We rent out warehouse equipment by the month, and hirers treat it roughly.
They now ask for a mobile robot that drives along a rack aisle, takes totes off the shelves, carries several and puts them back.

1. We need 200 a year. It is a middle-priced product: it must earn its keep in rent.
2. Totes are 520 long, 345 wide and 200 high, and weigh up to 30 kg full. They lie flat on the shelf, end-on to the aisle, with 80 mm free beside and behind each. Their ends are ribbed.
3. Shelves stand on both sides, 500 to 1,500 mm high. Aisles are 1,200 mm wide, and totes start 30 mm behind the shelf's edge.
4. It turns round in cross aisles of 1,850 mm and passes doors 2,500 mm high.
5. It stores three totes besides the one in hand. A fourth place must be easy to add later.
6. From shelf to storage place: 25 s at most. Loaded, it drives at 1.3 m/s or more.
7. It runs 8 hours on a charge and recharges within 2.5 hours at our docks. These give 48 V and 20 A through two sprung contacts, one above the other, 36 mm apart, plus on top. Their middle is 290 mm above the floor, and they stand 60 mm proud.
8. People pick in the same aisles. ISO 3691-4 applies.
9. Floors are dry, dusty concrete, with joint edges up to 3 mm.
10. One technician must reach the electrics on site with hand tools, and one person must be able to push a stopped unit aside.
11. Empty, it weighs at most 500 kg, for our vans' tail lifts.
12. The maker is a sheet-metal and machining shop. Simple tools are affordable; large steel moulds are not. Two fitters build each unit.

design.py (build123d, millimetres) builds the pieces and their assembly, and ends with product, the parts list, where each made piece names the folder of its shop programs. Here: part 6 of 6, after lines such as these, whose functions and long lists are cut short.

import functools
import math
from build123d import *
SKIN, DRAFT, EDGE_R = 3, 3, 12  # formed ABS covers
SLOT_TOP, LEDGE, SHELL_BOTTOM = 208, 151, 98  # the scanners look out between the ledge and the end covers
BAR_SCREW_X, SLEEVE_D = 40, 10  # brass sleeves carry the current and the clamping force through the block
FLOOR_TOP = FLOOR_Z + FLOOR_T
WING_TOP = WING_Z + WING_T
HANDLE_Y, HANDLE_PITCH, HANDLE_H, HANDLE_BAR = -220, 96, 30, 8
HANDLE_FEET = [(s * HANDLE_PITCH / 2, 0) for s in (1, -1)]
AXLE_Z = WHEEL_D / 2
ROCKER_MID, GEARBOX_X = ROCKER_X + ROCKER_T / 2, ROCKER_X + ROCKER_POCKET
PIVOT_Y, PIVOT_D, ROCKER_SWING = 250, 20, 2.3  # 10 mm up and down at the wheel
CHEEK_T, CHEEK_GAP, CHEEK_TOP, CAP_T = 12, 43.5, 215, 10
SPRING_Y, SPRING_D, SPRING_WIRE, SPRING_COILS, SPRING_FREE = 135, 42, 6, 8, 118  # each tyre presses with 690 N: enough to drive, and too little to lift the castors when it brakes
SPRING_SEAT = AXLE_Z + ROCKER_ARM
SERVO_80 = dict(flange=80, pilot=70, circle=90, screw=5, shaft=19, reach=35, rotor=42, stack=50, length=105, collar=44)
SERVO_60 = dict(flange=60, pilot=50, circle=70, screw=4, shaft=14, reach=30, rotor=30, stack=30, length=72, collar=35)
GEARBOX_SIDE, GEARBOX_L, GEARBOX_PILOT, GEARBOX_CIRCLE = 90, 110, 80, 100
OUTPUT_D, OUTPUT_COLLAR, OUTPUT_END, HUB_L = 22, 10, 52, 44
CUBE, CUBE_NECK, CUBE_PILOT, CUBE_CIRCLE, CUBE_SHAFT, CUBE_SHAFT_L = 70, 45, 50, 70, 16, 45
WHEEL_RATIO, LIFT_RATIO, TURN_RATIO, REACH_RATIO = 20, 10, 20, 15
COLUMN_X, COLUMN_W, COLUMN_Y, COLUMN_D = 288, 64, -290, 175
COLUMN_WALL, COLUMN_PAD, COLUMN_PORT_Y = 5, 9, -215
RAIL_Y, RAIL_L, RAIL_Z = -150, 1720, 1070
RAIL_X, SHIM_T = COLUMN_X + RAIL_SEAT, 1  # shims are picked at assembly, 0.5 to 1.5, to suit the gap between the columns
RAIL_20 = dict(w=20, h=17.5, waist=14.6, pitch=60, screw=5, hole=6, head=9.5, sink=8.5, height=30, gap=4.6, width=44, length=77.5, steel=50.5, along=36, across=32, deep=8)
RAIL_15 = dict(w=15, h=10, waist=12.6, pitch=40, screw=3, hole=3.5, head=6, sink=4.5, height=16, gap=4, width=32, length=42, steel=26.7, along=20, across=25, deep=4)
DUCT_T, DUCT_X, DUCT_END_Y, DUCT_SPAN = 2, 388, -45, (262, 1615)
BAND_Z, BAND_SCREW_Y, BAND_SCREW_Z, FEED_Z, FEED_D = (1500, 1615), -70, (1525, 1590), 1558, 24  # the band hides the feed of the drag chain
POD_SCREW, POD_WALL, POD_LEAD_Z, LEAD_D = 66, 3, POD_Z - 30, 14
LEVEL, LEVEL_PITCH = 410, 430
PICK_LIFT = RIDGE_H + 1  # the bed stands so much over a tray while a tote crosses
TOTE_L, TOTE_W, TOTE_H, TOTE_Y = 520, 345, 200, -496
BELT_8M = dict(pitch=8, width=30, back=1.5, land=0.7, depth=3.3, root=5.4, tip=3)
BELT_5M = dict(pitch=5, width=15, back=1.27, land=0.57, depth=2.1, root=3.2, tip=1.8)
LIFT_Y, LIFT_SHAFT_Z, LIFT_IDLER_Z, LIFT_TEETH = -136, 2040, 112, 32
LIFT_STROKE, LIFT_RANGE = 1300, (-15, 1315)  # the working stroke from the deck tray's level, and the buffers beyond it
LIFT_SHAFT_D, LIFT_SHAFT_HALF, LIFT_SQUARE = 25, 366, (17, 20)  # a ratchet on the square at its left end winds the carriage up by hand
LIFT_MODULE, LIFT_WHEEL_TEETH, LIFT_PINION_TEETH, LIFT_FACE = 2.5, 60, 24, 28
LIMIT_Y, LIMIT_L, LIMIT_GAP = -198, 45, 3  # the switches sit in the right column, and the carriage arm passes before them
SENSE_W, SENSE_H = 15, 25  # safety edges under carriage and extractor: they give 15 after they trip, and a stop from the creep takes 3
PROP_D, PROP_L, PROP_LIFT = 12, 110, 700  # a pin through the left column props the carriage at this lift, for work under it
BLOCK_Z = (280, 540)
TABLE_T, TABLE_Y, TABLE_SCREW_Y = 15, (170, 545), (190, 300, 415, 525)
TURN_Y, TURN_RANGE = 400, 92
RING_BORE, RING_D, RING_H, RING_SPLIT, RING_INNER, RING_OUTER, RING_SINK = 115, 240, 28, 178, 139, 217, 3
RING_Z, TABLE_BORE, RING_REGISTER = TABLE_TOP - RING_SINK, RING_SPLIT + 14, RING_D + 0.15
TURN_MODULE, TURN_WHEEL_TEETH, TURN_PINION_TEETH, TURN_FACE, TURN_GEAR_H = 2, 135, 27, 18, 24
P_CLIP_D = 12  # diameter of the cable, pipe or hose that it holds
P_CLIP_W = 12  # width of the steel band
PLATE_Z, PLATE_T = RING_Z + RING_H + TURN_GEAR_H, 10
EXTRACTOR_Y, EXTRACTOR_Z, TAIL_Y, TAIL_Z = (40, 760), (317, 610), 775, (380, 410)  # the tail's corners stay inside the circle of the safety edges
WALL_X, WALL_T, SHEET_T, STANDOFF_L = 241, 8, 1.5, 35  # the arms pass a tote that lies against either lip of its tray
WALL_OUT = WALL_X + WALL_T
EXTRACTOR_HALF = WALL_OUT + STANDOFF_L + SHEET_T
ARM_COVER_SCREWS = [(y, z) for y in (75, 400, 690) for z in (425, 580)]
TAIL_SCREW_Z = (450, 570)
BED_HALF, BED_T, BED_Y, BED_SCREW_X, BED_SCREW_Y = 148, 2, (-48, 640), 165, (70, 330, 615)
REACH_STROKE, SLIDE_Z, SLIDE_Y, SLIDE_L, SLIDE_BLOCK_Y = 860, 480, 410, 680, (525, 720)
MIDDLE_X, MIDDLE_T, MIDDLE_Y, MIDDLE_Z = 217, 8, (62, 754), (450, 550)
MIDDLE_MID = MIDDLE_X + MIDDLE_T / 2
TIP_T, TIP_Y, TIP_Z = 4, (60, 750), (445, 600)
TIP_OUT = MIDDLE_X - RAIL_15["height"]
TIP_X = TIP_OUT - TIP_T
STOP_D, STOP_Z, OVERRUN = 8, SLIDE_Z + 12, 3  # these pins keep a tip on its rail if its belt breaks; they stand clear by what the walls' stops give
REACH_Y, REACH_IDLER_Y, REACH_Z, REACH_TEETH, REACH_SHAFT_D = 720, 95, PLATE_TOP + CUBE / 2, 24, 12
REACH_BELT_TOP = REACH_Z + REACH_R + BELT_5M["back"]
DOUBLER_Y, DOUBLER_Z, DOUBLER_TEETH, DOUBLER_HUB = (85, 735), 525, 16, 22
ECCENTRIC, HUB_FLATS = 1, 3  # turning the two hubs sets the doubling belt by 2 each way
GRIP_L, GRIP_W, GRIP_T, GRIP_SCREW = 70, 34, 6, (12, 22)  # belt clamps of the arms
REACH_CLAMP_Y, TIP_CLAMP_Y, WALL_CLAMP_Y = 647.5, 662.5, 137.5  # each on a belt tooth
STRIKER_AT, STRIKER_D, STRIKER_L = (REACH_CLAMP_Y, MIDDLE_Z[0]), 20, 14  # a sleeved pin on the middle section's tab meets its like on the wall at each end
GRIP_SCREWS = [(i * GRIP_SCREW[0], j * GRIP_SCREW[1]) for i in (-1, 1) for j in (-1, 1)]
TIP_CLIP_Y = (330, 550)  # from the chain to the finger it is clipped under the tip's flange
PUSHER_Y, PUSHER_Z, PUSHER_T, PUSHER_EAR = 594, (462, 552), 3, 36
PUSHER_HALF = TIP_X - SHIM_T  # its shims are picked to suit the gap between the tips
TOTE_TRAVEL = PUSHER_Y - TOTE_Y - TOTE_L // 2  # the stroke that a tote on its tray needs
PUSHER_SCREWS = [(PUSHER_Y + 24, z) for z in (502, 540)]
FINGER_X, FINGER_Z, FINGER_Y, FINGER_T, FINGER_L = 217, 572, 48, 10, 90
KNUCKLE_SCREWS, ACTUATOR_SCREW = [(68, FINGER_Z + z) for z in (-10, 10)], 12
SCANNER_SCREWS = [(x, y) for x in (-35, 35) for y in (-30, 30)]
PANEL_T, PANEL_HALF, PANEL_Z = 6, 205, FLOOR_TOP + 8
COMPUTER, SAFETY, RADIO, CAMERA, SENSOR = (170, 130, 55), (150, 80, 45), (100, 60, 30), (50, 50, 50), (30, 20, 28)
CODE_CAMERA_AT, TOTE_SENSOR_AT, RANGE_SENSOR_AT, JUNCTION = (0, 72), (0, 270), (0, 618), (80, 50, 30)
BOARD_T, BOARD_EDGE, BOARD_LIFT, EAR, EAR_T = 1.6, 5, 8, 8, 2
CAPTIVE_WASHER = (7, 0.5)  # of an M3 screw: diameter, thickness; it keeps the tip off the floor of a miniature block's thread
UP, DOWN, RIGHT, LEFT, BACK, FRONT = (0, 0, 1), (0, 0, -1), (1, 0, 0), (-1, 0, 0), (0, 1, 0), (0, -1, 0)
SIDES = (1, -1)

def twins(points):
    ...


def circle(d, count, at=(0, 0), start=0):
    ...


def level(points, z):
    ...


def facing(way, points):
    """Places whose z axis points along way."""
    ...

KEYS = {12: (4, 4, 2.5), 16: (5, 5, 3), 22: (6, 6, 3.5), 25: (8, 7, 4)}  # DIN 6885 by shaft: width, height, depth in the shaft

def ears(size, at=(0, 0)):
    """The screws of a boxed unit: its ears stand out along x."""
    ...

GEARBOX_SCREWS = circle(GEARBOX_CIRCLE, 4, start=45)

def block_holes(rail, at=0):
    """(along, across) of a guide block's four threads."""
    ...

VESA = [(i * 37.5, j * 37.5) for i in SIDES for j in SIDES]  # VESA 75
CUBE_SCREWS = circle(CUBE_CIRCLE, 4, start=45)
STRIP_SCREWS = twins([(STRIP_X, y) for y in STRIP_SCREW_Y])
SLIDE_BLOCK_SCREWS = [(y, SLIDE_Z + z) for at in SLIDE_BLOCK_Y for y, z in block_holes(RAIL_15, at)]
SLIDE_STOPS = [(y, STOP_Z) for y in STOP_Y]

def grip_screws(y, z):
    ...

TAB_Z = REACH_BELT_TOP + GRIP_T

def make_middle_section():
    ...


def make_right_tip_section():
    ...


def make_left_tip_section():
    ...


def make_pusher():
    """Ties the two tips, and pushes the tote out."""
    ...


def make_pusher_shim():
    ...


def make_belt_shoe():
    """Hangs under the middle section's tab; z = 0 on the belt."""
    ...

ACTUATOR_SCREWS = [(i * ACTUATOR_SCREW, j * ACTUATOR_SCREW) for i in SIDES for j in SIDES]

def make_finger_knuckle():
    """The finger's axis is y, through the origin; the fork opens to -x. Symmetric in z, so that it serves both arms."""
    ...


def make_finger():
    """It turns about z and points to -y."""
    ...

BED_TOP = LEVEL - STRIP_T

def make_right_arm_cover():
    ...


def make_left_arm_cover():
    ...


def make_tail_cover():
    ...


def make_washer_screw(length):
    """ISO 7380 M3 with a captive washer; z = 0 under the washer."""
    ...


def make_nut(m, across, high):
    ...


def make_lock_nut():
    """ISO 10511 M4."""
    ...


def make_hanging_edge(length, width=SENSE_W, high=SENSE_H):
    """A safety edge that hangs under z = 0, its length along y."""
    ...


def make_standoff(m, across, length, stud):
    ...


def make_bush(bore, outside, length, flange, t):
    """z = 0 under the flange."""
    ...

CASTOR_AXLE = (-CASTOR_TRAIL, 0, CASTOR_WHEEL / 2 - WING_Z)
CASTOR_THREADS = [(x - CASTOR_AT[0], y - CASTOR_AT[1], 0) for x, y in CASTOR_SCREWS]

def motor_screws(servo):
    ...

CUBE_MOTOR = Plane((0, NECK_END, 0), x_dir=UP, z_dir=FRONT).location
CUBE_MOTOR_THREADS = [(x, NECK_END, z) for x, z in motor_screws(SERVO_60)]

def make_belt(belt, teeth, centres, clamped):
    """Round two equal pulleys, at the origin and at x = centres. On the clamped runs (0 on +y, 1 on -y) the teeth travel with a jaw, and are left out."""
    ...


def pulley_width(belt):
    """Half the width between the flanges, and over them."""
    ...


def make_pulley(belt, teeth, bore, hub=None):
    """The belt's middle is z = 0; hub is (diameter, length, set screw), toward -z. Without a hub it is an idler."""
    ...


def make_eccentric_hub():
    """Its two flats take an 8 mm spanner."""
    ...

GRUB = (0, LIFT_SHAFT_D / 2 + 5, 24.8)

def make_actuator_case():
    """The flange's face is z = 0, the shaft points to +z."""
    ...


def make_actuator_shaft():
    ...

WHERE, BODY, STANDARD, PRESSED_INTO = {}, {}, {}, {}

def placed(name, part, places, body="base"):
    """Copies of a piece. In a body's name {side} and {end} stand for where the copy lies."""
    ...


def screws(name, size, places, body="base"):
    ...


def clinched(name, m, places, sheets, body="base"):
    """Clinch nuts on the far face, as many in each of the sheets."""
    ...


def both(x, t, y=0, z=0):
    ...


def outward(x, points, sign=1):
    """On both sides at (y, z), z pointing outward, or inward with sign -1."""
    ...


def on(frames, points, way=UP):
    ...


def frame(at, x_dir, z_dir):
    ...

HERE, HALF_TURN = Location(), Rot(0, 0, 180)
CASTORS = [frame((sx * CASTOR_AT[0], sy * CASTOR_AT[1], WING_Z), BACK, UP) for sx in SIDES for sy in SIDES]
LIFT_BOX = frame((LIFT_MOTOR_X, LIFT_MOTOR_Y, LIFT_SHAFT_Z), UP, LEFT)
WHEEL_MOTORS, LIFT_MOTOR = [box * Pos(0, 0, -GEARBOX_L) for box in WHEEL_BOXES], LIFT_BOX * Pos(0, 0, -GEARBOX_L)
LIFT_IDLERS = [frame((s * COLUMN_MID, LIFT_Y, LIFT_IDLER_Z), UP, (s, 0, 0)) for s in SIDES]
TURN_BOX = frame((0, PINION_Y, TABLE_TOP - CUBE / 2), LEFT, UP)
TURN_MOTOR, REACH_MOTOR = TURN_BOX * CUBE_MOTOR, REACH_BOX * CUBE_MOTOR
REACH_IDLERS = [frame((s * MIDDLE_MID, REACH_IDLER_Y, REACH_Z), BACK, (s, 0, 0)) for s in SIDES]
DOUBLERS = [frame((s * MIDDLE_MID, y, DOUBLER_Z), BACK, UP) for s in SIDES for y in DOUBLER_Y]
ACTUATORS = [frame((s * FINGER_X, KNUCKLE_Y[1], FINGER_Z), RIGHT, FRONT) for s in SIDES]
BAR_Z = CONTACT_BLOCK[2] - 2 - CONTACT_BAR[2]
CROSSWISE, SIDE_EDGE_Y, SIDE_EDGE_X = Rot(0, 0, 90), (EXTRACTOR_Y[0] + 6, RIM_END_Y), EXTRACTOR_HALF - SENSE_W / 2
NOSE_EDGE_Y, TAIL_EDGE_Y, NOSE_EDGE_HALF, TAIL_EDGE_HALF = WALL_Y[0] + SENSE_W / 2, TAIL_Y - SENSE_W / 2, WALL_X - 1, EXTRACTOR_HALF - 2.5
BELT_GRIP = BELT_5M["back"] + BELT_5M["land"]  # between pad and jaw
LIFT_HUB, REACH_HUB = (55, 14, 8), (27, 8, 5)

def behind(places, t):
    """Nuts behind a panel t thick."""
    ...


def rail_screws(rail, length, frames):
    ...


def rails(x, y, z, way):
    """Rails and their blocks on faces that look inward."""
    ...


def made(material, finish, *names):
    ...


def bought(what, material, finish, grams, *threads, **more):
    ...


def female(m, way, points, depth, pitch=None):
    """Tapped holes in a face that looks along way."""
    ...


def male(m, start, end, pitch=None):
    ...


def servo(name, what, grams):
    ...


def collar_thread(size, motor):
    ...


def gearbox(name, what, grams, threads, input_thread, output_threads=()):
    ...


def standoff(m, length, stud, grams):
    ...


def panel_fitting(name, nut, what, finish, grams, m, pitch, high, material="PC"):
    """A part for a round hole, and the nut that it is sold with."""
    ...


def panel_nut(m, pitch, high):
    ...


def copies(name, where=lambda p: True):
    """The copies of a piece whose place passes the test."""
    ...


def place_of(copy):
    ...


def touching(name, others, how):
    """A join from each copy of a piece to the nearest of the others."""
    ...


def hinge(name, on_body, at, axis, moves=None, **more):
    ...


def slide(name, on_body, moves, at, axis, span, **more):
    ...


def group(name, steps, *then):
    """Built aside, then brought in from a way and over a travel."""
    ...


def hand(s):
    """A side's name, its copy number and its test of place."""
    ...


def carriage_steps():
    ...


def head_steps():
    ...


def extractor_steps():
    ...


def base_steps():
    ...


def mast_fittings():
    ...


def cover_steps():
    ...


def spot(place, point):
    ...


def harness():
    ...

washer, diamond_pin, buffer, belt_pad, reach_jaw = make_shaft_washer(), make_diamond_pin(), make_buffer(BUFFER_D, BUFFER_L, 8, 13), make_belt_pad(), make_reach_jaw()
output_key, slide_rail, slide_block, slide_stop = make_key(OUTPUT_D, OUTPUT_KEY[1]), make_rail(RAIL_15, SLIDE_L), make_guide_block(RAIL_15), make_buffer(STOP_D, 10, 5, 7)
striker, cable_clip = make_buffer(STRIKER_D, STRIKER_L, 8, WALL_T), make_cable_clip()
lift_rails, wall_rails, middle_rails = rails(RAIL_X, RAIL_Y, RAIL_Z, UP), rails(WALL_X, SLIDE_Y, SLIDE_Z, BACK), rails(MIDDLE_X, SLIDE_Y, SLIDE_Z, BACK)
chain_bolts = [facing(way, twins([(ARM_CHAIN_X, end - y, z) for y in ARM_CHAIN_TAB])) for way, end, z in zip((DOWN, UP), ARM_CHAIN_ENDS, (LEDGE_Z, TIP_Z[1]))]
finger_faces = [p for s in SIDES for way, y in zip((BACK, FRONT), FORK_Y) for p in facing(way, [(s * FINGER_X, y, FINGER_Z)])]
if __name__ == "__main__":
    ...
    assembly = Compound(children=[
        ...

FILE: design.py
        *placed("Strip nut", make_lock_nut(), facing(DOWN, level(STRIP_SCREWS + ears(SENSOR, RANGE_SENSOR_AT), BED_TOP - BED_T)), "extractor"),  # Strip nut
        *placed("Cover standoff", make_standoff(5, 8, STANDOFF_L, 8), outward(WALL_OUT, ARM_COVER_SCREWS), "extractor"),  # Cover standoff
        *placed("Right arm cover", make_right_arm_cover(), [HERE], "extractor"),  # Right arm cover
        *placed("Left arm cover", make_left_arm_cover(), [HERE], "extractor"),  # Left arm cover
        *screws("Arm cover screw", "ISO7380 M5x10", outward(EXTRACTOR_HALF, ARM_COVER_SCREWS), "extractor"),  # Arm cover screw
        *placed("Tail cover", make_tail_cover(), [HERE], "extractor"),  # Tail cover
        *screws("Tail screw", "ISO7380 M5x10", facing(BACK, twins([(WALL_X + WALL_T / 2, EXTRACTOR_Y[1], z) for z in TAIL_SCREW_Z])), "extractor"),  # Tail screw
        *placed("Side edge", make_hanging_edge(SIDE_EDGE_Y[1] - SIDE_EDGE_Y[0]), [Pos(s * SIDE_EDGE_X, sum(SIDE_EDGE_Y) / 2, EXTRACTOR_Z[0]) for s in SIDES], "extractor"),  # Side edge
        *placed("Tail edge", make_hanging_edge(2 * TAIL_EDGE_HALF), [Pos(0, TAIL_EDGE_Y, EXTRACTOR_Z[0]) * CROSSWISE], "extractor"),  # Tail edge
        *placed("Nose edge", make_hanging_edge(2 * NOSE_EDGE_HALF), [Pos(0, NOSE_EDGE_Y, PLATE_Z) * CROSSWISE], "extractor"),  # Nose edge
        # middle sections
        *placed("Middle section", make_middle_section(), both(MIDDLE_X, MIDDLE_T), "middles"),  # Middle section
        *placed("Middle block", slide_block, [p for y in SLIDE_BLOCK_Y for p in rails(WALL_X, y, SLIDE_Z, BACK)], "middles"),  # Middle block
        *placed("Middle block screw", make_washer_screw(12), outward(MIDDLE_X, SLIDE_BLOCK_SCREWS, -1), "middles"),  # Middle block screw
        *placed("Middle rail", slide_rail, middle_rails, "middles"),  # Middle rail
        *screws("Middle rail screw", "ISO4762 M3x12", rail_screws(RAIL_15, SLIDE_L, middle_rails), "middles"),  # Middle rail screw
        *placed("Middle stop", slide_stop, outward(MIDDLE_X, SLIDE_STOPS, -1), "middles"),  # Middle stop
        *placed("Striker", striker, outward(MIDDLE_X + MIDDLE_T, [STRIKER_AT]), "middles"),  # Striker
        *placed("Belt shoe", make_belt_shoe(), [Pos(s * MIDDLE_MID, REACH_CLAMP_Y, REACH_BELT_TOP) for s in SIDES], "middles"),  # Belt shoe
        *screws("Shoe screw", "ISO10642 M4x16", facing(DOWN, twins([(MIDDLE_MID, REACH_CLAMP_Y + s * GRIP_SCREW[1], REACH_BELT_TOP) for s in SIDES])), "middles"),  # Shoe screw
        *placed("Reach jaw", reach_jaw, [Pos(s * MIDDLE_MID, REACH_CLAMP_Y, REACH_BELT_TOP - BELT_GRIP) for s in SIDES], "middles"),  # Reach jaw
        *screws("Shoe jaw screw", "ISO4762 M4x12", facing(UP, twins([(MIDDLE_MID + x, REACH_CLAMP_Y + y, TAB_Z) for x, y in GRIP_SCREWS])), "middles"),  # Shoe jaw screw
        *placed("Doubler hub", make_eccentric_hub(), [p * Pos(0, 0, -DOUBLER_HUB / 2) for p in DOUBLERS], "middles"),  # Doubler hub
        *placed("Doubler pulley", make_pulley(BELT_5M, DOUBLER_TEETH, 10.1), DOUBLERS, "{end} {side} doubler"),  # Doubler pulley
        *screws("Doubler screw", "ISO4762 M5x35", [p * Pos(ECCENTRIC, 0, DOUBLER_HUB / 2 + HUB_FLATS) for p in DOUBLERS], "middles"),  # Doubler screw
        *placed("Doubler belt", make_belt(BELT_5M, DOUBLER_TEETH, DOUBLER_Y[1] - DOUBLER_Y[0], [0, 1]), DOUBLERS[::2], "middles"),  # Doubler belt
        # tip sections and fingers
        *placed("Right tip section", make_right_tip_section(), [HERE], "tips"),  # Right tip section
        *placed("Left tip section", make_left_tip_section(), [HERE], "tips"),  # Left tip section
        *placed("Tip block", slide_block, [p for y in SLIDE_BLOCK_Y for p in rails(MIDDLE_X, y, SLIDE_Z, BACK)], "tips"),  # Tip block
        *placed("Tip block screw", make_washer_screw(8), outward(TIP_X, SLIDE_BLOCK_SCREWS, -1), "tips"),  # Tip block screw
        *placed("Belt pad", belt_pad, [frame((s * TIP_OUT, TIP_CLAMP_Y, DOUBLER_Z), UP, (s, 0, 0)) for s in SIDES], "tips"),  # Belt pad
        *placed("Reach jaw", reach_jaw, [frame((s * (TIP_OUT + GRIP_T + BELT_GRIP), TIP_CLAMP_Y, DOUBLER_Z), UP, (-s, 0, 0)) for s in SIDES], "tips"),  # Reach jaw
        *screws("Tip jaw screw", "ISO7380 M4x16", outward(TIP_X, grip_screws(TIP_CLAMP_Y, DOUBLER_Z), -1), "tips"),  # Tip jaw screw
        *screws("Arm chain screw", "ISO7380 M3x10", chain_bolts[1], "tips"),  # Arm chain screw
        *placed("Arm chain nut", make_nut(3, 5.5, 2.4), behind(chain_bolts[1], TIP_T + 2), "tips"),  # Arm chain nut
        *placed("Tip cable clip", cable_clip, [frame((s * FINGER_X, y, TIP_Z[1] - TIP_T), BACK, DOWN) for s in SIDES for y in TIP_CLIP_Y], "tips"),  # Tip cable clip
        *placed("Pusher", make_pusher(), [HERE], "tips"),  # Pusher
        *placed("Pusher shim", make_pusher_shim(), both(PUSHER_HALF, SHIM_T), "tips"),  # Pusher shim
        *clinched("Clinch nut", 5, outward(TIP_OUT, PUSHER_SCREWS), ["Right tip section-1", "Left tip section-1"], "tips"),  # Clinch nut
        *screws("Pusher screw", "ISO7380 M5x12", outward(PUSHER_HALF - PUSHER_T, PUSHER_SCREWS, -1), "tips"),  # Pusher screw
        *placed("Finger knuckle", make_finger_knuckle(), [Pos(s * FINGER_X, 0, FINGER_Z) * Rot(0, 90 - 90 * s, 0) for s in SIDES], "tips"),  # Finger knuckle
        *screws("Knuckle screw", "ISO7380 M4x12", outward(TIP_X, KNUCKLE_SCREWS, -1), "tips"),  # Knuckle screw
        *placed("Finger bush", make_bush(8.02, 10, 7.5, 15, 1), finger_faces, "tips"),  # Finger bush
        *placed("Finger actuator", make_actuator_case(), ACTUATORS, "tips"),  # Finger actuator
        *screws("Actuator screw", "ISO4762 M3x10", on(ACTUATORS, level(ACTUATOR_SCREWS, -4), DOWN), "tips"),  # Actuator screw
        *placed("Finger actuator shaft", make_actuator_shaft(), ACTUATORS, "{side} finger"),  # Finger actuator shaft
        *placed("Finger", make_finger(), [frame((s * FINGER_X, FINGER_Y + FINGER_T, FINGER_Z), RIGHT, FRONT) for s in SIDES], "{side} finger"),  # Finger
        *screws("Finger set screw", "ISO4026 M5x6", facing(UP, [(s * FINGER_X, FINGER_Y + FINGER_T / 2, FINGER_Z + 3.3 + 6) for s in SIDES]), "{side} finger"),  # Finger set screw
    ])

    DARK, BLACK, SATIN, ANODISED = "#46484b paint", "#18181a paint", "aluminium", "#1e1f21 anodised aluminium"
    SERVO_750 = "servo motor 48 V 750 W, 2.4 N m at 3000 rpm, flange 80, with 3.2 N m power-off brake and safety-rated absolute encoder"
    SERVO_200 = "servo motor 48 V 200 W, 0.64 N m at 3000 rpm, flange 60, with 1.3 N m power-off brake and absolute encoder"
    GEARBOX_THREADS = (female(6, UP, level(GEARBOX_SCREWS, 0), 14), female(5, DOWN, level(motor_screws(SERVO_80), -GEARBOX_L), 12))
    OUTPUT_THREAD, NECK_THREADS = (female(8, UP, [(0, 0, OUTPUT_END)], 19),), female(4, BACK, CUBE_MOTOR_THREADS, 12)
    COLLAR_80, COLLAR_60 = collar_thread(SERVO_80, Pos(0, 0, -GEARBOX_L)), collar_thread(SERVO_60, CUBE_MOTOR)
    CASTOR = "low twin-wheel swivel castor 75, polyurethane, 250 kg"
    GUIDE_20, GUIDE_15 = "profile rail and carriage 20, standard, 17.8 kN", "profile rail and carriage miniature 15, standard, 4.61 kN"
    SLEWING, FLANGED = "bolted crossed roller bearing 115 x 240 x 28, static 135 kN", "piloted flange ball bearing UCFC205, sealed"
    LIFT_IDLER, REACH_IDLER, DOUBLER = (f"toothed idler pulley {size}, on sealed ball bearings" for size in ("8M x 30, 32 teeth", "5M x 15, 24 teeth", "5M x 15, 16 teeth, with eccentric hub"))
    SCANNER_UNIT, ACTUATOR = "safety laser scanner 24 V 5 W, 275 degrees", "planetary gear motor 25 mm, 24 V 12 W, 1.5 N m, with encoder"
    SAFE_SPEED, SENSE = ", sin/cos output of its safety encoder", f"pressure-sensitive safety edge 24 V, {SENSE_W} x {SENSE_H}, 15 mm overtravel, self-adhesive"
    DECK_STOP, MAST_STOP = "one-piece emergency stop button for a 22 mm hole, 2 NC, 24 V 3 A", "one-piece emergency stop button for a 16 mm hole, 2 NC, 24 V 1 A"
    slide_threads = female(3, UP, level(block_holes(RAIL_15), RAIL_15["height"]), RAIL_15["deep"])
    small_stop = bought("steel stop pin 8 x 10 with a damping sleeve, M5 stud", "steel", "black rubber", 4, male(5, 0, -7))
    set_screw_thread = lambda belt, hub: female(hub[2], BACK, [(0, hub[0] / 2, -pulley_width(belt)[1] - hub[1] / 2)], hub[0] / 2)
    pieces = {
        **made("mild steel S235", "#2e3032 paint", "Floor plate", "Chassis web", "Web doubler", "Spring gusset", "Web strut", "Lid ledge", "Bulkhead", "Castor wing", "Castor guard", "Mast stay", "Mast pad"),
        **made("mild steel S235", DARK, "Skirt"),
        **made("mild steel S235", "zinc steel", "Rocker cheek", "Spring cap", "Shaft washer", "Mast foot", "Idler yoke", "Finger"),
        **made("steel DC01", "zinc steel", "Battery tray", "Battery strap", "Battery portal", "Stop bracket", "Scanner stand", "Camera stand", "Radar stand", "Chain arm", "Gear guard", "Right chain ledge", "Left chain ledge"),
        **made("steel DC01", DARK, "Centre deck", "Service lid", "Screen bracket"),
        **made("steel DC01", BLACK, "Tray", "Deck tray"),
        **made("mild steel S235", BLACK, "Right tray rib", "Left tray rib", "Deck tray rib", "Cross member", "Member end", "Tray spacer"),
        **made("steel C45", "blackened steel", "Pivot pin", "Wheel hub", "Lift shaft", "Reach shaft", "Lift gear", "Lift pinion", "Turn gear", "Turn pinion"),
        **made("spring steel", "blackened steel", "Rocker spring"),
        **made("stainless steel 304", "stainless steel", "Guide band", "Bed", "Block shim", "Member shim", "Pusher shim"),
        **made("aluminium 6063-T6", "#c9ccd0 anodised aluminium", "Right column", "Left column"),
        **made("aluminium 6061-T6", SATIN, "Rocker", "Cover post", "Buffer post", "Bearing upright", "Motor upright", "Belt anchor", "Lift jaw", "Extractor plate",
               "Gearbox mount", "Belt pad", "Belt shoe", "Reach jaw", "Finger knuckle"),
        **made("aluminium 6061-T6", ANODISED, "Head plate", "Carriage arm", "Carriage beam", "Carriage table", "Arm wall", "Middle section"),
        **made("aluminium 5052-H32", SATIN, "Power panel", "Control panel"),
        **made("aluminium 6063-T6", "#8f9296 paint", "Chain guide"),
        **made("aluminium 5052-H32", ANODISED, "Right tip section", "Left tip section", "Pusher"),
        **made("aluminium 5052-H32", DARK, "Hump cover", "Hump back", "Hood wrap", "Hood face", "Crank cover", "Right arm cover", "Left arm cover", "Tail cover"),
        **made("ABS", "#4b4d50 plastic", "Front cover", "Rear cover", "Bumper shell", "Right side cover", "Left side cover"),
        **made("acetal (POM)", "black plastic", "Contact block", "Wear strip"),
        **made("copper", "nickel", "Contact bar"),
        **made("ABS", "#c9ccd0 plastic", "Stop pod"),
        **made("FR4", "green", "Power board", "Finger board"),
        **{name: {"bought": size} for name, size in STANDARD.items()},
        "Idler nut": {"bought": "ISO4032 M12"}, "Jack nut": {"bought": "ISO4032 M8"}, "Reach idler nut": {"bought": "ISO4032 M8"},
        "Reach idler washer": {"bought": "ISO7089 M8"}, "Strip nut": {"bought": "ISO10511 M4"}, "Arm chain nut": {"bought": "ISO4032 M3"}, "Bearing washer": {"bought": "ISO7089 M10"}, "Band nut": {"bought": "ISO4032 M5"},
        "Anchor washer": {"bought": "ISO7089 M8"}, "Weld nut": bought("hexagon weld nut DIN 929 M5", "steel", "#2e3032 paint", 1.7, female(5, UP, [(0, 0, 4)], 4)),
        "Lid handle": bought(f"bow handle, {HANDLE_PITCH} between its M4 threads", "aluminium", ANODISED, 24, female(4, DOWN, level(HANDLE_FEET, 0), 9)),
        **{name: bought("self-adhesive clip for flat cable, 10 wide", "PA6", "black plastic", 2) for name in ("Cable clip", "Tip cable clip")},
        **{name: bought(f"P-clip {P_CLIP_D} mm, band {P_CLIP_W} wide, rubber-lined steel, M5", *data, **more)
           for name, data, more in (("Bundle clip", ("zinc steel", "zinc steel", 5.9), {}), ("Bundle clip liner", ("rubber", "black rubber", 1.3), {"flexible": True}))},
        "Bundle clip washer": {"bought": "ISO7089 M5"},
        "Cable clamp": bought("strain relief clamp for four cables of 5 to 7, with an ear for M4", "PA6", "black plastic", 9),
        "Pin clip": bought(f"self-adhesive clip for a rod of {PROP_D}", "PA6", "black plastic", 2),
        "Prop pin": bought(f"ball lock pin {PROP_D} x {PROP_L}, T handle, hardened stainless", "stainless steel", "stainless steel", 140),
        "Cover washer": bought("large washer ISO 7093, 5.3 x 15 x 1.2", "steel", "blackened steel", 1.4),
        "Cover rest": bought("self-adhesive rubber bumper 30 x 22", "rubber", "black rubber", 16),
        "Terminal sleeve": bought(f"brass spacer {SLEEVE_D} x 6.4 x {BAR_Z}", "brass", "nickel", 6),
        **{name: bought(f"rubber grommet {hole} x {bore}, {t} mm panel", "rubber", "black rubber", grams)
           for name, hole, bore, t, grams in (("Grommet", LEAD_D, 10, COLUMN_WALL, 1), ("Feed grommet", FEED_D, 19, COLUMN_WALL, 3), ("Guide grommet", FEED_D, 19, DUCT_T, 2))},
        "Terminal washer": bought("large washer ISO 7093, 6.4 x 18 x 1.6", "steel", "zinc steel", 2.8),
        "Foot dowel": {"bought": "ISO2338 8x24"}, "Upright dowel": {"bought": "ISO2338 6x20"}, "Mount dowel": {"bought": "ISO2338 6x20"}, "Wall dowel": {"bought": "ISO2338 6x20"},
        **{name: bought("locating pin DIN 6321 C, hardened and ground, diamond head 10 g6 x 10, shank 6 n6", "hardened steel", "bright steel", 6) for name in ("Diamond pin", "Wall pin")},
        **{name: bought(f"button head socket screw M3 x {length} with captive washer, 10.9", "steel", "blackened steel", grams, male(3, 0, CAPTIVE_WASHER[1] - length))
           for name, length, grams in (("Middle block screw", 12, 0.9), ("Tip block screw", 8, 0.7))},
        "Guide screw": bought("shoulder screw 12 x 100, M10, 12.9", "alloy steel", "blackened steel", 115, male(10, 0, -16)),
        **{name: bought(f"parallel key DIN 6885 A {KEYS[d][0]} x {KEYS[d][1]} x {length}", "steel C45", "bright steel", grams)
           for name, d, length, grams in (("Output key", OUTPUT_D, 32, 9), ("Lift key", LIFT_SHAFT_D, 32, 13), ("Turn key", CUBE_SHAFT, 25, 5), ("Reach key", REACH_SHAFT_D, 20, 2.4))},
        "Panel standoff": standoff(5, PANEL_Z - FLOOR_TOP, 6, 4), "Board standoff": standoff(3, BOARD_LIFT, 5, 1.7),
        "Shell standoff": standoff(5, LEDGE - SKIN - WING_TOP, 8, 14), "Cover standoff": standoff(5, STANDOFF_L, 8, 18),
        # running gear
        "Castor plate": bought(CASTOR, "steel", "zinc steel", 440, female(8, UP, CASTOR_THREADS, 8)), "Castor fork": bought(CASTOR, "steel", "zinc steel", 480),
        "Castor wheels": bought(CASTOR, "polyurethane", "#c0281e plastic", 520),
        "Tyre": bought("press-on tyre 200 x 50 x 170, polyurethane on a steel band", "polyurethane", "#c0281e plastic", 1100),
        "Pivot bush": bought("flanged composite bush 20 x 23 x 16.5, PTFE lined", "steel and PTFE", "bronze", 16),
        "Bump stop": bought("polyurethane spring sleeve 22 x 11.7, 80 long", "rubber", "#d8a020 rubber", 26),
        **servo("Wheel motor", SERVO_750, (900, 1150, 750, 520, 130)), **servo("Lift motor", SERVO_750, (900, 1150, 750, 520, 130)),
        **servo("Turn motor", SERVO_200, (400, 450, 300, 300, 90)), **servo("Reach motor", SERVO_200, (400, 450, 300, 300, 90)),
        **gearbox("Wheel gearbox", f"planetary gearbox, frame 90, {WHEEL_RATIO}:1, 120 N m, 4 kN radial", (2500, 200, 1100), GEARBOX_THREADS, COLLAR_80, OUTPUT_THREAD),
        **gearbox("Lift gearbox", f"planetary gearbox, frame 90, {LIFT_RATIO}:1, 60 N m", (2300, 200, 1100), GEARBOX_THREADS, COLLAR_80, OUTPUT_THREAD),
        **gearbox("Turn gearbox", f"right-angle planetary gearbox, frame 60, {TURN_RATIO}:1, 40 N m", (1400, 110, 500), (NECK_THREADS, female(5, UP, level(CUBE_SCREWS, CUBE / 2), 12)), COLLAR_60),
        **gearbox("Reach gearbox", f"right-angle hollow-shaft gearbox, frame 60, {REACH_RATIO}:1, 25 N m", (1300, 110, 420), (NECK_THREADS, female(5, FRONT, [(x, -CUBE / 2, z) for x, z in CUBE_SCREWS], 12)), COLLAR_60),
        # guides, bearings and belts
        "Lift rail": bought(GUIDE_20, "hardened steel", "bright steel", 3800),
        "Lift block": bought(GUIDE_20, "hardened steel", "bright steel", 300, female(5, UP, level(block_holes(RAIL_20), RAIL_20["height"]), RAIL_20["deep"])),
        **{name: bought(GUIDE_15, "hardened steel", "bright steel", 720) for name in ("Wall rail", "Middle rail")},
        **{name: bought(GUIDE_15, "hardened steel", "bright steel", 59, slide_threads) for name in ("Middle block", "Tip block")},
        "Slewing bearing outer ring": bought(SLEWING, "bearing steel 100Cr6", "bright steel", 3900),
        "Slewing bearing inner ring": bought(SLEWING, "bearing steel 100Cr6", "bright steel", 2900, female(8, UP, level(circle(RING_INNER, 12, start=15), RING_H), RING_H)),
        "Flange bearing": bought(FLANGED, "cast iron", "green paint", 875), "Flange bearing ring": bought(FLANGED, "bearing steel 100Cr6", "bright steel", 86, female(6, BACK, [GRUB], 5)),
        "Shaft bearing": bought("flanged ball bearing F6001-2RS, 12 x 28 x 8", "bearing steel 100Cr6", "bright steel", 17),
        "Shaft bearing ring": bought("flanged ball bearing F6001-2RS, 12 x 28 x 8", "bearing steel 100Cr6", "bright steel", 7),
        "Finger bush": bought("flanged plastic bush 8 x 10 x 7.5", "acetal (POM)", "#d8c878 plastic", 0.5),
        # The lift and reach belts are cut lengths, threaded round their pulleys, whose ends meet in the jaw with seven teeth each; drawn endless
        "Lift belt": bought("timing belt 8M, 8 mm pitch, 30 wide, polyurethane with steel cords, 4112 long, 3800 N", "rubber", "black rubber", 820, flexible=True),
        "Reach belt": bought("timing belt 5M, 5 mm pitch, 15 wide, polyurethane with steel cords, 1370 long, 900 N", "rubber", "black rubber", 95, flexible=True),
        "Doubler belt": bought("timing belt 5M, 5 mm pitch, 15 wide, polyurethane with steel cords, 1380 long, 900 N", "rubber", "black rubber", 95, flexible=True),
        "Lift pulley": bought("timing pulley 8M x 30, 32 teeth, bore 25 with keyway", "steel C45", "blackened steel", 1400, set_screw_thread(BELT_8M, LIFT_HUB)),
        "Reach pulley": bought("timing pulley 5M x 15, 24 teeth, bore 12 with keyway", "aluminium", SATIN, 62, set_screw_thread(BELT_5M, REACH_HUB)),
        "Lift idler hub": bought(LIFT_IDLER, "steel", "bright steel", 160), "Lift idler pulley": bought(LIFT_IDLER, "aluminium", SATIN, 430),
        "Reach idler hub": bought(REACH_IDLER, "steel", "bright steel", 45), "Reach idler pulley": bought(REACH_IDLER, "aluminium", SATIN, 45),
        "Doubler hub": bought(DOUBLER, "steel", "bright steel", 10), "Doubler pulley": bought(DOUBLER, "aluminium", SATIN, 20),
        **{name: bought("rubber buffer 30 x 30, M8 stud", "rubber", "black rubber", 42, male(8, 0, -13)) for name in ("Buffer", "Lower buffer")},
        "Turn stop": bought("steel stop pin 30 x 30 with a damping sleeve, M12 stud", "steel", "black rubber", 95, male(12, 0, -TABLE_T)),

        **{name: bought(f"steel stop pin {STRIKER_D} x {STRIKER_L} with a damping sleeve 4 thick, polyurethane 90 Shore A, M8 stud", "steel", "black rubber", 19, male(8, 0, -WALL_T)) for name in ("Wall stop", "Striker")},
        "Middle stop": small_stop,
        "Drag chain": bought("drag chain 20 x 20, R60, 960 long, with end brackets", "PA6", "black plastic", 380, flexible=True),
        "Arm chain": bought("miniature drag chain 7 x 10, R15, 510 long, with end brackets", "PA6", "black plastic", 36, flexible=True),
        "Finger actuator": bought(ACTUATOR, "steel", "bright steel", 170), "Finger actuator shaft": bought(ACTUATOR, "steel", "bright steel", 45),
        # electrics
        "Battery": bought("lithium iron phosphate battery 48 V 48 Ah, with protection board, thermistors, on/off input, RS485 port and fused, switched charging port", "cells in a steel case", "#23406e paint", 26000),
        "Strap pad": bought("self-adhesive foam strip 36 x 6, cut to length", "foam", "black rubber", 8),
        "Main fuse": bought("main fuse 100 A 80 V in holder, with a 10 A branch fuse", "PA6", "black plastic", 140),
        "Contactor": bought("contactor 48 V 100 A, coil 24 V, with mirror contact, precharge, a minus busbar and a block of three fuses, 40, 30 and 15 A", "PA6", "black plastic", 640),
        "Converter": bought("DC-DC converter 48 V to 24 V 10 A", "aluminium", SATIN, 700),
        "Braking resistor": bought("braking resistor 5 ohm 200 W with chopper and thermal cut-out", "aluminium", SATIN, 260),
        **{name: bought(f"servo drive 48 V {amps} A peak, CANopen, safe stop 1, safe torque off, safe brake control{more}", "aluminium", ANODISED, 480)
           for name, amps, more in (("Wheel drive", 60, SAFE_SPEED), ("Lift drive", 60, SAFE_SPEED + ", dynamic brake"), ("Turn drive", 20, ""), ("Reach drive", 20, ""))},
        "Computer": bought("fanless navigation computer 24 V 35 W with inertial unit, CAN, RS485 and Ethernet", "aluminium", ANODISED, 1500),
        "Safety controller": bought("two-channel safety controller 24 V 7 W, with speed and direction monitors for three axes and two 6 A relay outputs", "PC", "yellow plastic", 560),
        "Safety radar": bought("safety radar sensor 24 V 2 W, 100 degrees, 5 m, two safe outputs", "PA6", "yellow plastic", 170),
        "Radio": bought("Wi-Fi client 24 V 4 W", "aluminium", SATIN, 220),
        "Floor camera": bought("floor code camera 24 V 3 W", "aluminium", ANODISED, 150),
        "Code camera": bought("code reading camera 24 V 3 W", "aluminium", ANODISED, 150),
        "Tote sensor": bought("photoelectric sensor 24 V 0.5 W", "PC", "blue plastic", 30),
        "Range sensor": bought("laser distance sensor 24 V 1 W, 2 m", "PC", "blue plastic", 35),
        "Junction box": bought("passive distribution box 24 V, 10 sockets", "PBT", "black plastic", 130),
        **{name: bought("inductive limit switch M12 x 1, 24 V, 6 mm range on all metals", "brass", "nickel", 25, male(12, 2, LIMIT_L - 2, 1)) for name in ("Limit switch", "Upper limit switch")},
        "Switch nut": panel_nut(12, 1, 4),
        "Safety scanner": bought(SCANNER_UNIT, "aluminium", "#e8c21a paint", 520, female(5, DOWN, level(SCANNER_SCREWS, 0), 9)), "Scanner window": bought(SCANNER_UNIT, "PC", "black plastic", 150),
        "Safety edge": bought("pressure-sensitive safety edge 24 V, 32 x 22, self-adhesive", "rubber EPDM", "#202022 rubber", 700),
        **{name: bought(SENSE, "rubber EPDM", "#202022 rubber", grams) for name, grams in (("Arm edge", 130), ("Beam edge", 90), ("Side edge", 140), ("Tail edge", 115), ("Nose edge", 100))},
        "Gearbox edge": bought("pressure-sensitive safety bumper 24 V, 64 x 64 x 15, 9 mm overtravel, self-adhesive", "rubber EPDM", "#202022 rubber", 25),
        "Light strip": bought("LED light strip 24 V 2 W, self-adhesive", "silicone", "#f2f4f6 plastic", 18),
        "Touchscreen": bought("touchscreen 7 inch 24 V 8 W, VESA 75", "PC and glass", "black plastic", 650, female(4, DOWN, level(VESA, 0), 9)),
        **panel_fitting("Side sensor", "Sensor nut", "ultrasonic obstacle sensor 24 V 1 W", "black plastic", 70, 16, 1, 5),
        **panel_fitting("Marker lamp", "Marker nut", "LED marker lamp 24 V 0.3 W, amber", "#f0901e plastic", 9, 12, 1, 3),
        **panel_fitting("Power switch", None, "latching on/off switch 19 mm, 48 V 1 A, stainless", "stainless steel", 25, 19, 1, 3, "stainless steel"),
        **panel_fitting("Push button", "Button nut", "push button 19 mm, 24 V 2 A, stainless", "stainless steel", 25, 19, 1, 3, "stainless steel"),
        **panel_fitting("Brake switch", None, "key switch 19 mm, 24 V 2 A, 2 NC and 1 NO, key held when on, stainless", "stainless steel", 28, 19, 1, 3, "stainless steel"),
        **panel_fitting("Service socket", None, "two-pole panel socket for a 19 mm hole, 24 V 10 A, with sealing cap", "black plastic", 20, 19, 1, 3, "PA6"),
        **panel_fitting("Release button", "Release nut", "push button 19 mm, 24 V 2 A, stainless", "stainless steel", 25, 19, 1, 3, "stainless steel"),
        **panel_fitting("Deck stop button", "Deck stop nut", DECK_STOP, "#e8c21a plastic", 42, 22, 1.5, 6), "Deck stop head": bought(DECK_STOP, "PA6", "red plastic", 14),
        **panel_fitting("Mast stop button", "Mast stop nut", MAST_STOP, "black plastic", 16, 16, 1, 5), "Mast stop head": bought(MAST_STOP, "PA6", "red plastic", 7),
        **panel_fitting("Beacon", "Hood nut", "LED beacon 24 V 3 W, red, with buzzer", "#e03a20 plastic", 110, 22, 1.5, 6),
        **panel_fitting("Antenna", None, "low-profile Wi-Fi antenna", "#2a2b2d plastic", 190, 22, 1.5, 6),
        "Tote": bought("stacking tote 520 x 345 x 200", "PP", "#1266d8 plastic", 1450, prop=True),
    }

    joins = [[c, "Floor plate-1", "weld"] for name in ("Chassis web", "Web doubler", "Spring gusset", "Bulkhead", "Skirt", "Mast stay") for c in copies(name)]
    joins += [[b, w, "weld"] for b in copies("Bulkhead") for w in copies("Chassis web")]
    joins += [[other, f"Chassis web-{k}", "weld"] for k in (1, 2) for other in (f"Web doubler-{k}", f"Spring gusset-{k}", f"Lid ledge-{k}", "Web strut-1")]
    joins += [[f"Weld nut-{2 * n + k}", f"Castor guard-{guard}", "weld"] for n, guard in enumerate((1, 4, 2, 3)) for k in (1, 2)]
    joins += touching("Member end", copies("Cross member"), "weld")
    joins += [[f"Castor wing-{k}", other, "weld"] for k, web, bulkhead in ((1, 1, 2), (2, 2, 2), (3, 2, 1), (4, 1, 1)) for other in (f"Chassis web-{web}", f"Bulkhead-{bulkhead}", f"Castor guard-{k}")]
    joins += [[f"Mast pad-{k}", other, "weld"] for k in (1, 2) for other in (f"Chassis web-{k}", f"Mast stay-{k}", "Bulkhead-1")]
    joins += [[f"{side} tray rib-{k}", f"Tray-{k}", "weld"] for side in ("Right", "Left") for k in (1, 2)] + [["Deck tray rib-1", "Deck tray-1", "weld"]]
    joins += [[nut, sheet, "press"] for nut, sheet in PRESSED_INTO.items()]
    joins += touching("Strap pad", copies("Battery strap"), "glue") + [[rest, f"{host}-1", "glue"] for rest, host in zip(copies("Cover rest"), ("Battery portal", "Battery portal", "Stop bracket"))]
    joins += touching("Arm edge", copies("Carriage arm"), "glue") + touching("Cable clip", ["Extractor plate-1"], "glue")
    joins += [[c, f"{hand(place_of(c).position.X)[0].title()} tip section-1", "glue"] for c in copies("Tip cable clip")]
    joins += [[f"{edge}-{k}", f"{host}-1", "glue"] for edge, k, host in (("Beam edge", 1, "Carriage beam"), ("Gearbox edge", 1, "Turn gearbox"), ("Nose edge", 1, "Extractor plate"),
                                                                         ("Side edge", 1, "Right arm cover"), ("Side edge", 2, "Left arm cover"), ("Tail edge", 1, "Tail cover"))]
    joins += touching("Pin clip", ["Service lid-1"], "glue") + touching("Pin clip", ["Prop pin-1"], "clamp") + touching("Tray spacer", ["Deck tray-1"], "weld")
    joins += touching("Wall dowel", ["Extractor plate-1"], "press") + touching("Wall pin", ["Extractor plate-1"], "press")
    joins += [["Hump back-1", "Hump cover-1", "weld"]] + touching("Hood face", ["Hood wrap-1"], "weld")
    joins += touching("Tyre", copies("Wheel hub"), "press") + touching("Pivot bush", copies("Rocker"), "press") + touching("Finger bush", copies("Finger knuckle"), "press")
    joins += touching("Shaft bearing", copies("Arm wall"), "press") + touching("Shaft bearing ring", ["Reach shaft-1"], "glue") + touching("Bump stop", copies("Guide screw"), "press")
    joins += [[c, f"Mast pad-{hand(place_of(c).position.X)[1]}", "press"] for c in copies("Foot dowel") + copies("Diamond pin")[:2]]
    joins += [[c, "Head plate-1", "press"] for c in copies("Upright dowel") + copies("Diamond pin")[2:-1]] + [[c, "Carriage table-1", "press"] for c in ["Mount dowel-1"] + copies("Diamond pin")[-1:]]
    joins += [[c, c.replace("motor rotor", "gearbox input"), "clamp"] for name in ("Wheel", "Lift", "Turn", "Reach") for c in copies(f"{name} motor rotor")]
    joins += [[f"Safety edge-{k}", f"Bumper shell-{k}", "glue"] for k in (1, 2)] + [[c, "Rear cover-1" if place_of(c).position.Y > 0 else "Front cover-1", "glue"] for c in copies("Light strip")]

    lift_axis, turn_axis, reach_axis = (0, LIFT_Y, LIFT_SHAFT_Z), (0, TURN_Y, RING_Z + RING_H / 2), (0, REACH_Y, REACH_Z)
    # Each axis has its whole range; the computer runs the arms out only at a tray's level or turned to the rack, and turns only with the arms in.
    joints = [
        slide("lift", "base", "carriage", (COLUMN_X - 10, RAIL_Y, BLOCK_Z[0]), UP, LIFT_RANGE),
        hinge("lift shaft", "base", lift_axis, RIGHT), hinge("lift pinion", "base", LIFT_BOX.position, RIGHT), hinge("lift rotor", "base", LIFT_MOTOR.position, RIGHT),
        hinge("turn", "carriage", turn_axis, UP, "extractor", range=[-TURN_RANGE, TURN_RANGE]),
        hinge("turn pinion", "carriage", TURN_BOX.position, UP), hinge("turn rotor", "carriage", TURN_MOTOR.position, BACK),
        hinge("reach shaft", "extractor", reach_axis, RIGHT), hinge("reach rotor", "extractor", REACH_MOTOR.position, UP),
        slide("reach", "extractor", "middles", (WALL_X - 5, SLIDE_BLOCK_Y[0], SLIDE_Z), FRONT, (0, REACH_STROKE / 2)),
        slide("tips", "middles", "tips", (MIDDLE_X - 5, SLIDE_BLOCK_Y[0], SLIDE_Z), FRONT, (-OVERRUN, REACH_STROKE / 2 + OVERRUN)),
        slide("tote", "extractor", "tote", (0, TOTE_Y, LEVEL), BACK, (0, TOTE_TRAVEL), loose=True, after={"lift": PICK_LIFT}),
    ]
    # A jaw is no wheel: it is clamped to a straight run of its belt, and these ratios are degrees a millimetre, or for the tips 1 to 1
    couples = [
        {"follows": "lift shaft", "drive": "lift", "ratio": 360 / (LIFT_TEETH * BELT_8M["pitch"]), "between": ["Lift pulley-1", "Lift jaw-1"], "belt": "Lift belt-1"},
        {"follows": "lift pinion", "drive": "lift shaft", "ratio": -LIFT_WHEEL_TEETH / LIFT_PINION_TEETH, "between": ["Lift pinion-1", "Lift gear-1"]},
        {"follows": "lift rotor", "drive": "lift pinion", "ratio": LIFT_RATIO, "between": ["Lift gearbox input-1", "Lift gearbox output-1"], "unit": True},
        {"follows": "turn pinion", "drive": "turn", "ratio": -TURN_WHEEL_TEETH / TURN_PINION_TEETH, "between": ["Turn pinion-1", "Turn gear-1"]},
        {"follows": "turn rotor", "drive": "turn pinion", "ratio": TURN_RATIO, "between": ["Turn gearbox input-1", "Turn gearbox output-1"], "unit": True},
        {"follows": "reach shaft", "drive": "reach", "ratio": 360 / (REACH_TEETH * BELT_5M["pitch"]), "between": ["Reach pulley-1", "Reach jaw-3"], "belt": "Reach belt-1"},
        {"follows": "reach rotor", "drive": "reach shaft", "ratio": REACH_RATIO, "between": ["Reach gearbox input-1", "Reach gearbox output-1"], "unit": True},
        {"follows": "tips", "drive": "reach", "ratio": 1, "between": ["Reach jaw-5", "Reach jaw-1"], "belt": "Doubler belt-1"},
    ]
    # Rated is the motor's torque through its gearing, less the losses; the servo drives limit the peak to what the gearboxes bear.
    drives = [
        {"joint": "lift", "by": ["Lift motor stator-1", "Lift motor rotor-1"], "rated": 1350, "peak": 2400, "speed": 500, "brake": True},
        {"joint": "turn", "by": ["Turn motor stator-1", "Turn motor rotor-1"], "rated": 55, "peak": 150, "speed": 90, "brake": True},
        {"joint": "reach", "by": ["Reach motor stator-1", "Reach motor rotor-1"], "rated": 450, "peak": 1200, "speed": 250, "brake": True},  # the tips have half the force and twice the speed
    ]
    stops = [{"joint": "lift", "at": LIFT_RANGE[0], "between": ["Carriage arm-1", "Lower buffer-1"]}, {"joint": "lift", "at": LIFT_RANGE[1], "between": ["Carriage arm-1", "Buffer-1"]},
             {"joint": "tips", "at": -OVERRUN, "between": ["Tip block-3", "Middle stop-2"]}, {"joint": "tips", "at": REACH_STROKE / 2 + OVERRUN, "between": ["Tip block-1", "Middle stop-1"]}]
    springs, wheels = [], []
    for s in SIDES:
        side, k, _ = hand(s)
        axle = (s * GEARBOX_X, 0, AXLE_Z)
        joints += [hinge(f"{side} rocker", "base", (s * ROCKER_MID, PIVOT_Y, AXLE_Z), RIGHT, range=[-ROCKER_SWING, ROCKER_SWING]),
                   hinge(f"{side} wheel", f"{side} rocker", axle, RIGHT), hinge(f"{side} rotor", f"{side} rocker", WHEEL_MOTORS[k - 1].position, RIGHT),
                   hinge(f"{side} lift idler", "base", LIFT_IDLERS[k - 1].position, RIGHT), hinge(f"{side} reach idler", "extractor", REACH_IDLERS[k - 1].position, RIGHT),
                   hinge(f"{side} finger", "tips", (s * FINGER_X, FINGER_Y + FINGER_T / 2, FINGER_Z), (0, s, 0), range=[0, 90])]
        for n, (end, e) in enumerate((("front", -1), ("rear", 1))):
            castor = 2 * k - n
            joints += [hinge(f"{end} {side} doubler", "middles", (s * MIDDLE_MID, DOUBLER_Y[n], DOUBLER_Z), UP),
                       hinge(f"{end} {side} swivel", "base", CASTORS[castor - 1].position, UP),
                       hinge(f"{end} {side} castor", f"{end} {side} swivel", spot(CASTORS[castor - 1], CASTOR_AXLE), RIGHT)]
            wheels.append([f"{end} {side} castor", f"Castor wheels-{castor}"])
        wheels.append([f"{side} wheel", f"Tyre-{k}"])
        couples += [{"follows": f"{side} rotor", "drive": f"{side} wheel", "ratio": WHEEL_RATIO, "between": [f"Wheel gearbox input-{k}", f"Wheel gearbox output-{k}"], "unit": True},
                    {"follows": f"{side} lift idler", "drive": "lift shaft", "between": [f"Lift idler pulley-{k}", f"Lift pulley-{k}"], "belt": f"Lift belt-{k}"},
                    {"follows": f"{side} reach idler", "drive": "reach shaft", "between": [f"Reach idler pulley-{k}", f"Reach pulley-{k}"], "belt": f"Reach belt-{k}"},
                    {"follows": f"rear {side} doubler", "drive": f"front {side} doubler", "between": [f"Doubler pulley-{2 * k}", f"Doubler pulley-{2 * k - 1}"], "belt": f"Doubler belt-{k}"}]
        drives += [{"joint": f"{side} wheel", "by": [f"Wheel motor stator-{k}", f"Wheel motor rotor-{k}"], "rated": 45, "peak": 120, "speed": 860, "brake": True},
                   {"joint": f"{side} finger", "by": [f"Finger actuator-{k}", f"Finger actuator shaft-{k}"], "rated": 1.5, "peak": 3, "speed": 300}]
        stops += [{"joint": f"{side} rocker", "at": ROCKER_SWING, "between": [f"Guide screw-{k}", f"Spring cap-{k}"]}, {"joint": f"{side} rocker", "at": -ROCKER_SWING, "between": [f"Bump stop-{k}", f"Spring cap-{k}"]},
                  {"joint": "reach", "at": 0, "between": [f"Striker-{k}", f"Wall stop-{2 * k}"]}, {"joint": "reach", "at": REACH_STROKE / 2, "between": [f"Striker-{k}", f"Wall stop-{2 * k - 1}"]}]
        springs.append({"copy": f"Rocker spring-{k}", "from": [f"{side} rocker", [s * ROCKER_MID, SPRING_Y, SPRING_SEAT]], "to": ["base", [s * ROCKER_MID, SPRING_Y, CHEEK_TOP]]})

    free = TOTE_Y - TOTE_L / 2 - (FINGER_Y + FINGER_T - TOTE_TRAVEL)  # the fingers' way before they meet the tote
    fingers = lambda angle: {"right finger": angle, "left finger": angle}
    reach = lambda mm: {"reach": mm, **{f"front {hand(s)[0]} doubler": s * mm * 360 / (DOUBLER_TEETH * BELT_5M["pitch"]) for s in SIDES}}
    product = {
        "name": "tote handling mobile robot",
        "yearly": 200,
        "pieces": pieces,
        "bodies": BODY,
        "joins": joins,
        "joints": joints,
        "stops": stops,
        "couples": couples,
        "springs": springs,
        "slings": [["Drag chain-1", "base", "carriage"]] + [[chain, "extractor", "tips"] for chain in copies("Arm chain")],
        "rolls": {"along": list(FRONT), "wheels": wheels},
        "drives": drives,
        "tools": [{"on": "Bed-1", "at": [0, TOTE_Y + TOTE_TRAVEL - free, BED_TOP], "payload_kg": 30}],
        "carries": [{"on": [tray], "newtons": 300} for tray in ("Deck tray-1", "Tray-1", "Tray-2")],
        # On and off: the power switch closes the battery's on/off input, whose protection board then connects the poles. By RS485 that board tells the
        #   computer charge, current, temperature and faults, and opens the charging port at its word.
        # Rails: 48 V 100 A from the battery through the main fuse to the contactor, and back from its minus busbar, in single cores of 16 mm2; from its
        #   fuses 40 A to the wheel drives and 30 A to the lift drive in 2 x 4 mm2, and 15 A to the turn and reach drives in 2 x 1.5 mm2; 48 V 10 A from
        #   the branch fuse to the converter, and back to the busbar, in single cores of 2.5 mm2; 24 V 10 A from the converter to the power board, which
        #   fuses it with 4 A each for computer, safety circuit, carriage, and drives and brakes, and with 1 A for the lamps.
        # Service socket: 24 V from a portable pack, in 2 x 1.5 mm2 to the power board, where diodes part it from the converter.
        # At the dock the computer switches off the power board's other branches, and its own ports for radio, camera and screen.
        # Brake rail: 24 V 2.1 A from the drives' branch through a relay output of the safety controller, and by its cables to each drive's safe brake
        #   control; either of the two drops a brake.
        # CAN bus, with 24 V for logic only: one line from the lift drive through both wheel drives, the power board, the turn drive and the reach
        #   drive to the finger board, terminated at both ends; the computer is on the power board.
        # Wheel and lift motors, 20 A rated and 60 A peak: one servo drive each; a screened cable of 4 x 2.5 + 2 x 0.5 mm2 takes phases, earth and brake,
        #   another the encoder. Turn and reach motors, 6 A rated and 20 A peak: likewise in 4 x 0.75 + 2 x 0.34 mm2.
        # Finger actuators and their encoders, 24 V 1 A: the two bridges of the finger board, by a flat cable of six cores, 8 x 1.5, in each arm's chain.
        # Inputs of the safety controller: scanners; the radars of both flanks; the safety edges of the bumpers, and those under carriage and extractor;
        #   the three stop buttons; the brake switch; the contactor's mirror contact; the sin/cos signals of both wheels and the lift, each by a cable
        #   of its own from the drive; and the two lower limit switches. By the wheels' speed and direction it picks the scanners' fields, from 0.1 m
        #   for docking to 1.4 m at 1.5 m/s, and in reverse it holds the wheels to 1.3 m/s. Under the higher switch it holds the lift to 60 mm/s, and at the lower one it stops it.
        #   Whoever a radar finds beside the robot stops lift, turn, reach and turning on the spot.
        # Its outputs: safe stop 1 and both channels of safe torque off on all five servo drives, the brake rail, the contactor's coil, and the 24 V of
        #   the finger bridges. In a stop the motors brake first, the wheels at 1.2 m/s2, or 1.0 in reverse, and the lift at 2 m/s2, and hold until the brakes have closed;
        #   then, or at once if a ramp isn't kept, all seven drives are cut. A cable of 16 x 0.25 mm2 takes these and the edges through the drag chain
        #   to the junction box.
        # Brake switch: its two NC contacts stop all drives for as long as it is on. Its NO contact takes 24 V to the wheel drives' brake release, for
        #   pushing the robot, and to the hold-to-run release button of the lift's brake, for winding the carriage up to its prop; the lift drive then
        #   shorts the motor, so that a carriage that is let go only sinks. Upper limit switch: the lift drive. Tote sensor: the finger board.
        # Range sensor: the reach drive's analogue input; lift and turn move only if it finds the tote wholly on the bed or wholly off, and a tray must be empty to be filled.
        # Floor camera, side sensors, push buttons, screen, radio, and the code camera by Ethernet through drag chain and slewing bearing: the computer.
        # If the robot has stopped against a floor joint, the computer backs it off and takes a run.
        # Light strips, markers and beacons: the switches of the power board. Charging bars, 20 A: the battery's own port. There is no fan.
        # The six cables through the slewing bearing are torsion cables for 360 degrees a metre; they twist between the rear P-clips and their plugs.
        "cables": harness(),
        "order": base_steps() + group("carriage", carriage_steps(), UP, 1800) + head_steps() + extractor_steps() + mast_fittings() + cover_steps(),
        "show": [{"move": reach(TOTE_TRAVEL / 2), "seconds": 0.9}, {"move": fingers(90), "seconds": 0.3}, {"move": {**reach((TOTE_TRAVEL - free) / 2), "lift": PICK_LIFT}, "seconds": 0.1},
                 {"move": {**reach(0), "tote": TOTE_TRAVEL - free}, "seconds": 0.9}, {"move": {"roll": 600, "lift": LIFT_STROKE - 10}, "seconds": 1.8},
                 {"move": {"turn": 90}, "seconds": 0.8}, {"move": {"turn": 0, "lift": 2 * LEVEL_PITCH + PICK_LIFT, **fingers(0)}, "seconds": 0.9},
                 {"move": reach(free / 2), "seconds": 0.1}, {"move": {**reach(TOTE_TRAVEL / 2), "tote": 0}, "seconds": 0.9}, {"move": {**reach(0), "lift": 2 * LEVEL_PITCH}, "seconds": 0.7}],
        "spec": {"grams": 417000, "volts": 48, "watts": 280, "run_hours": 8},
    }
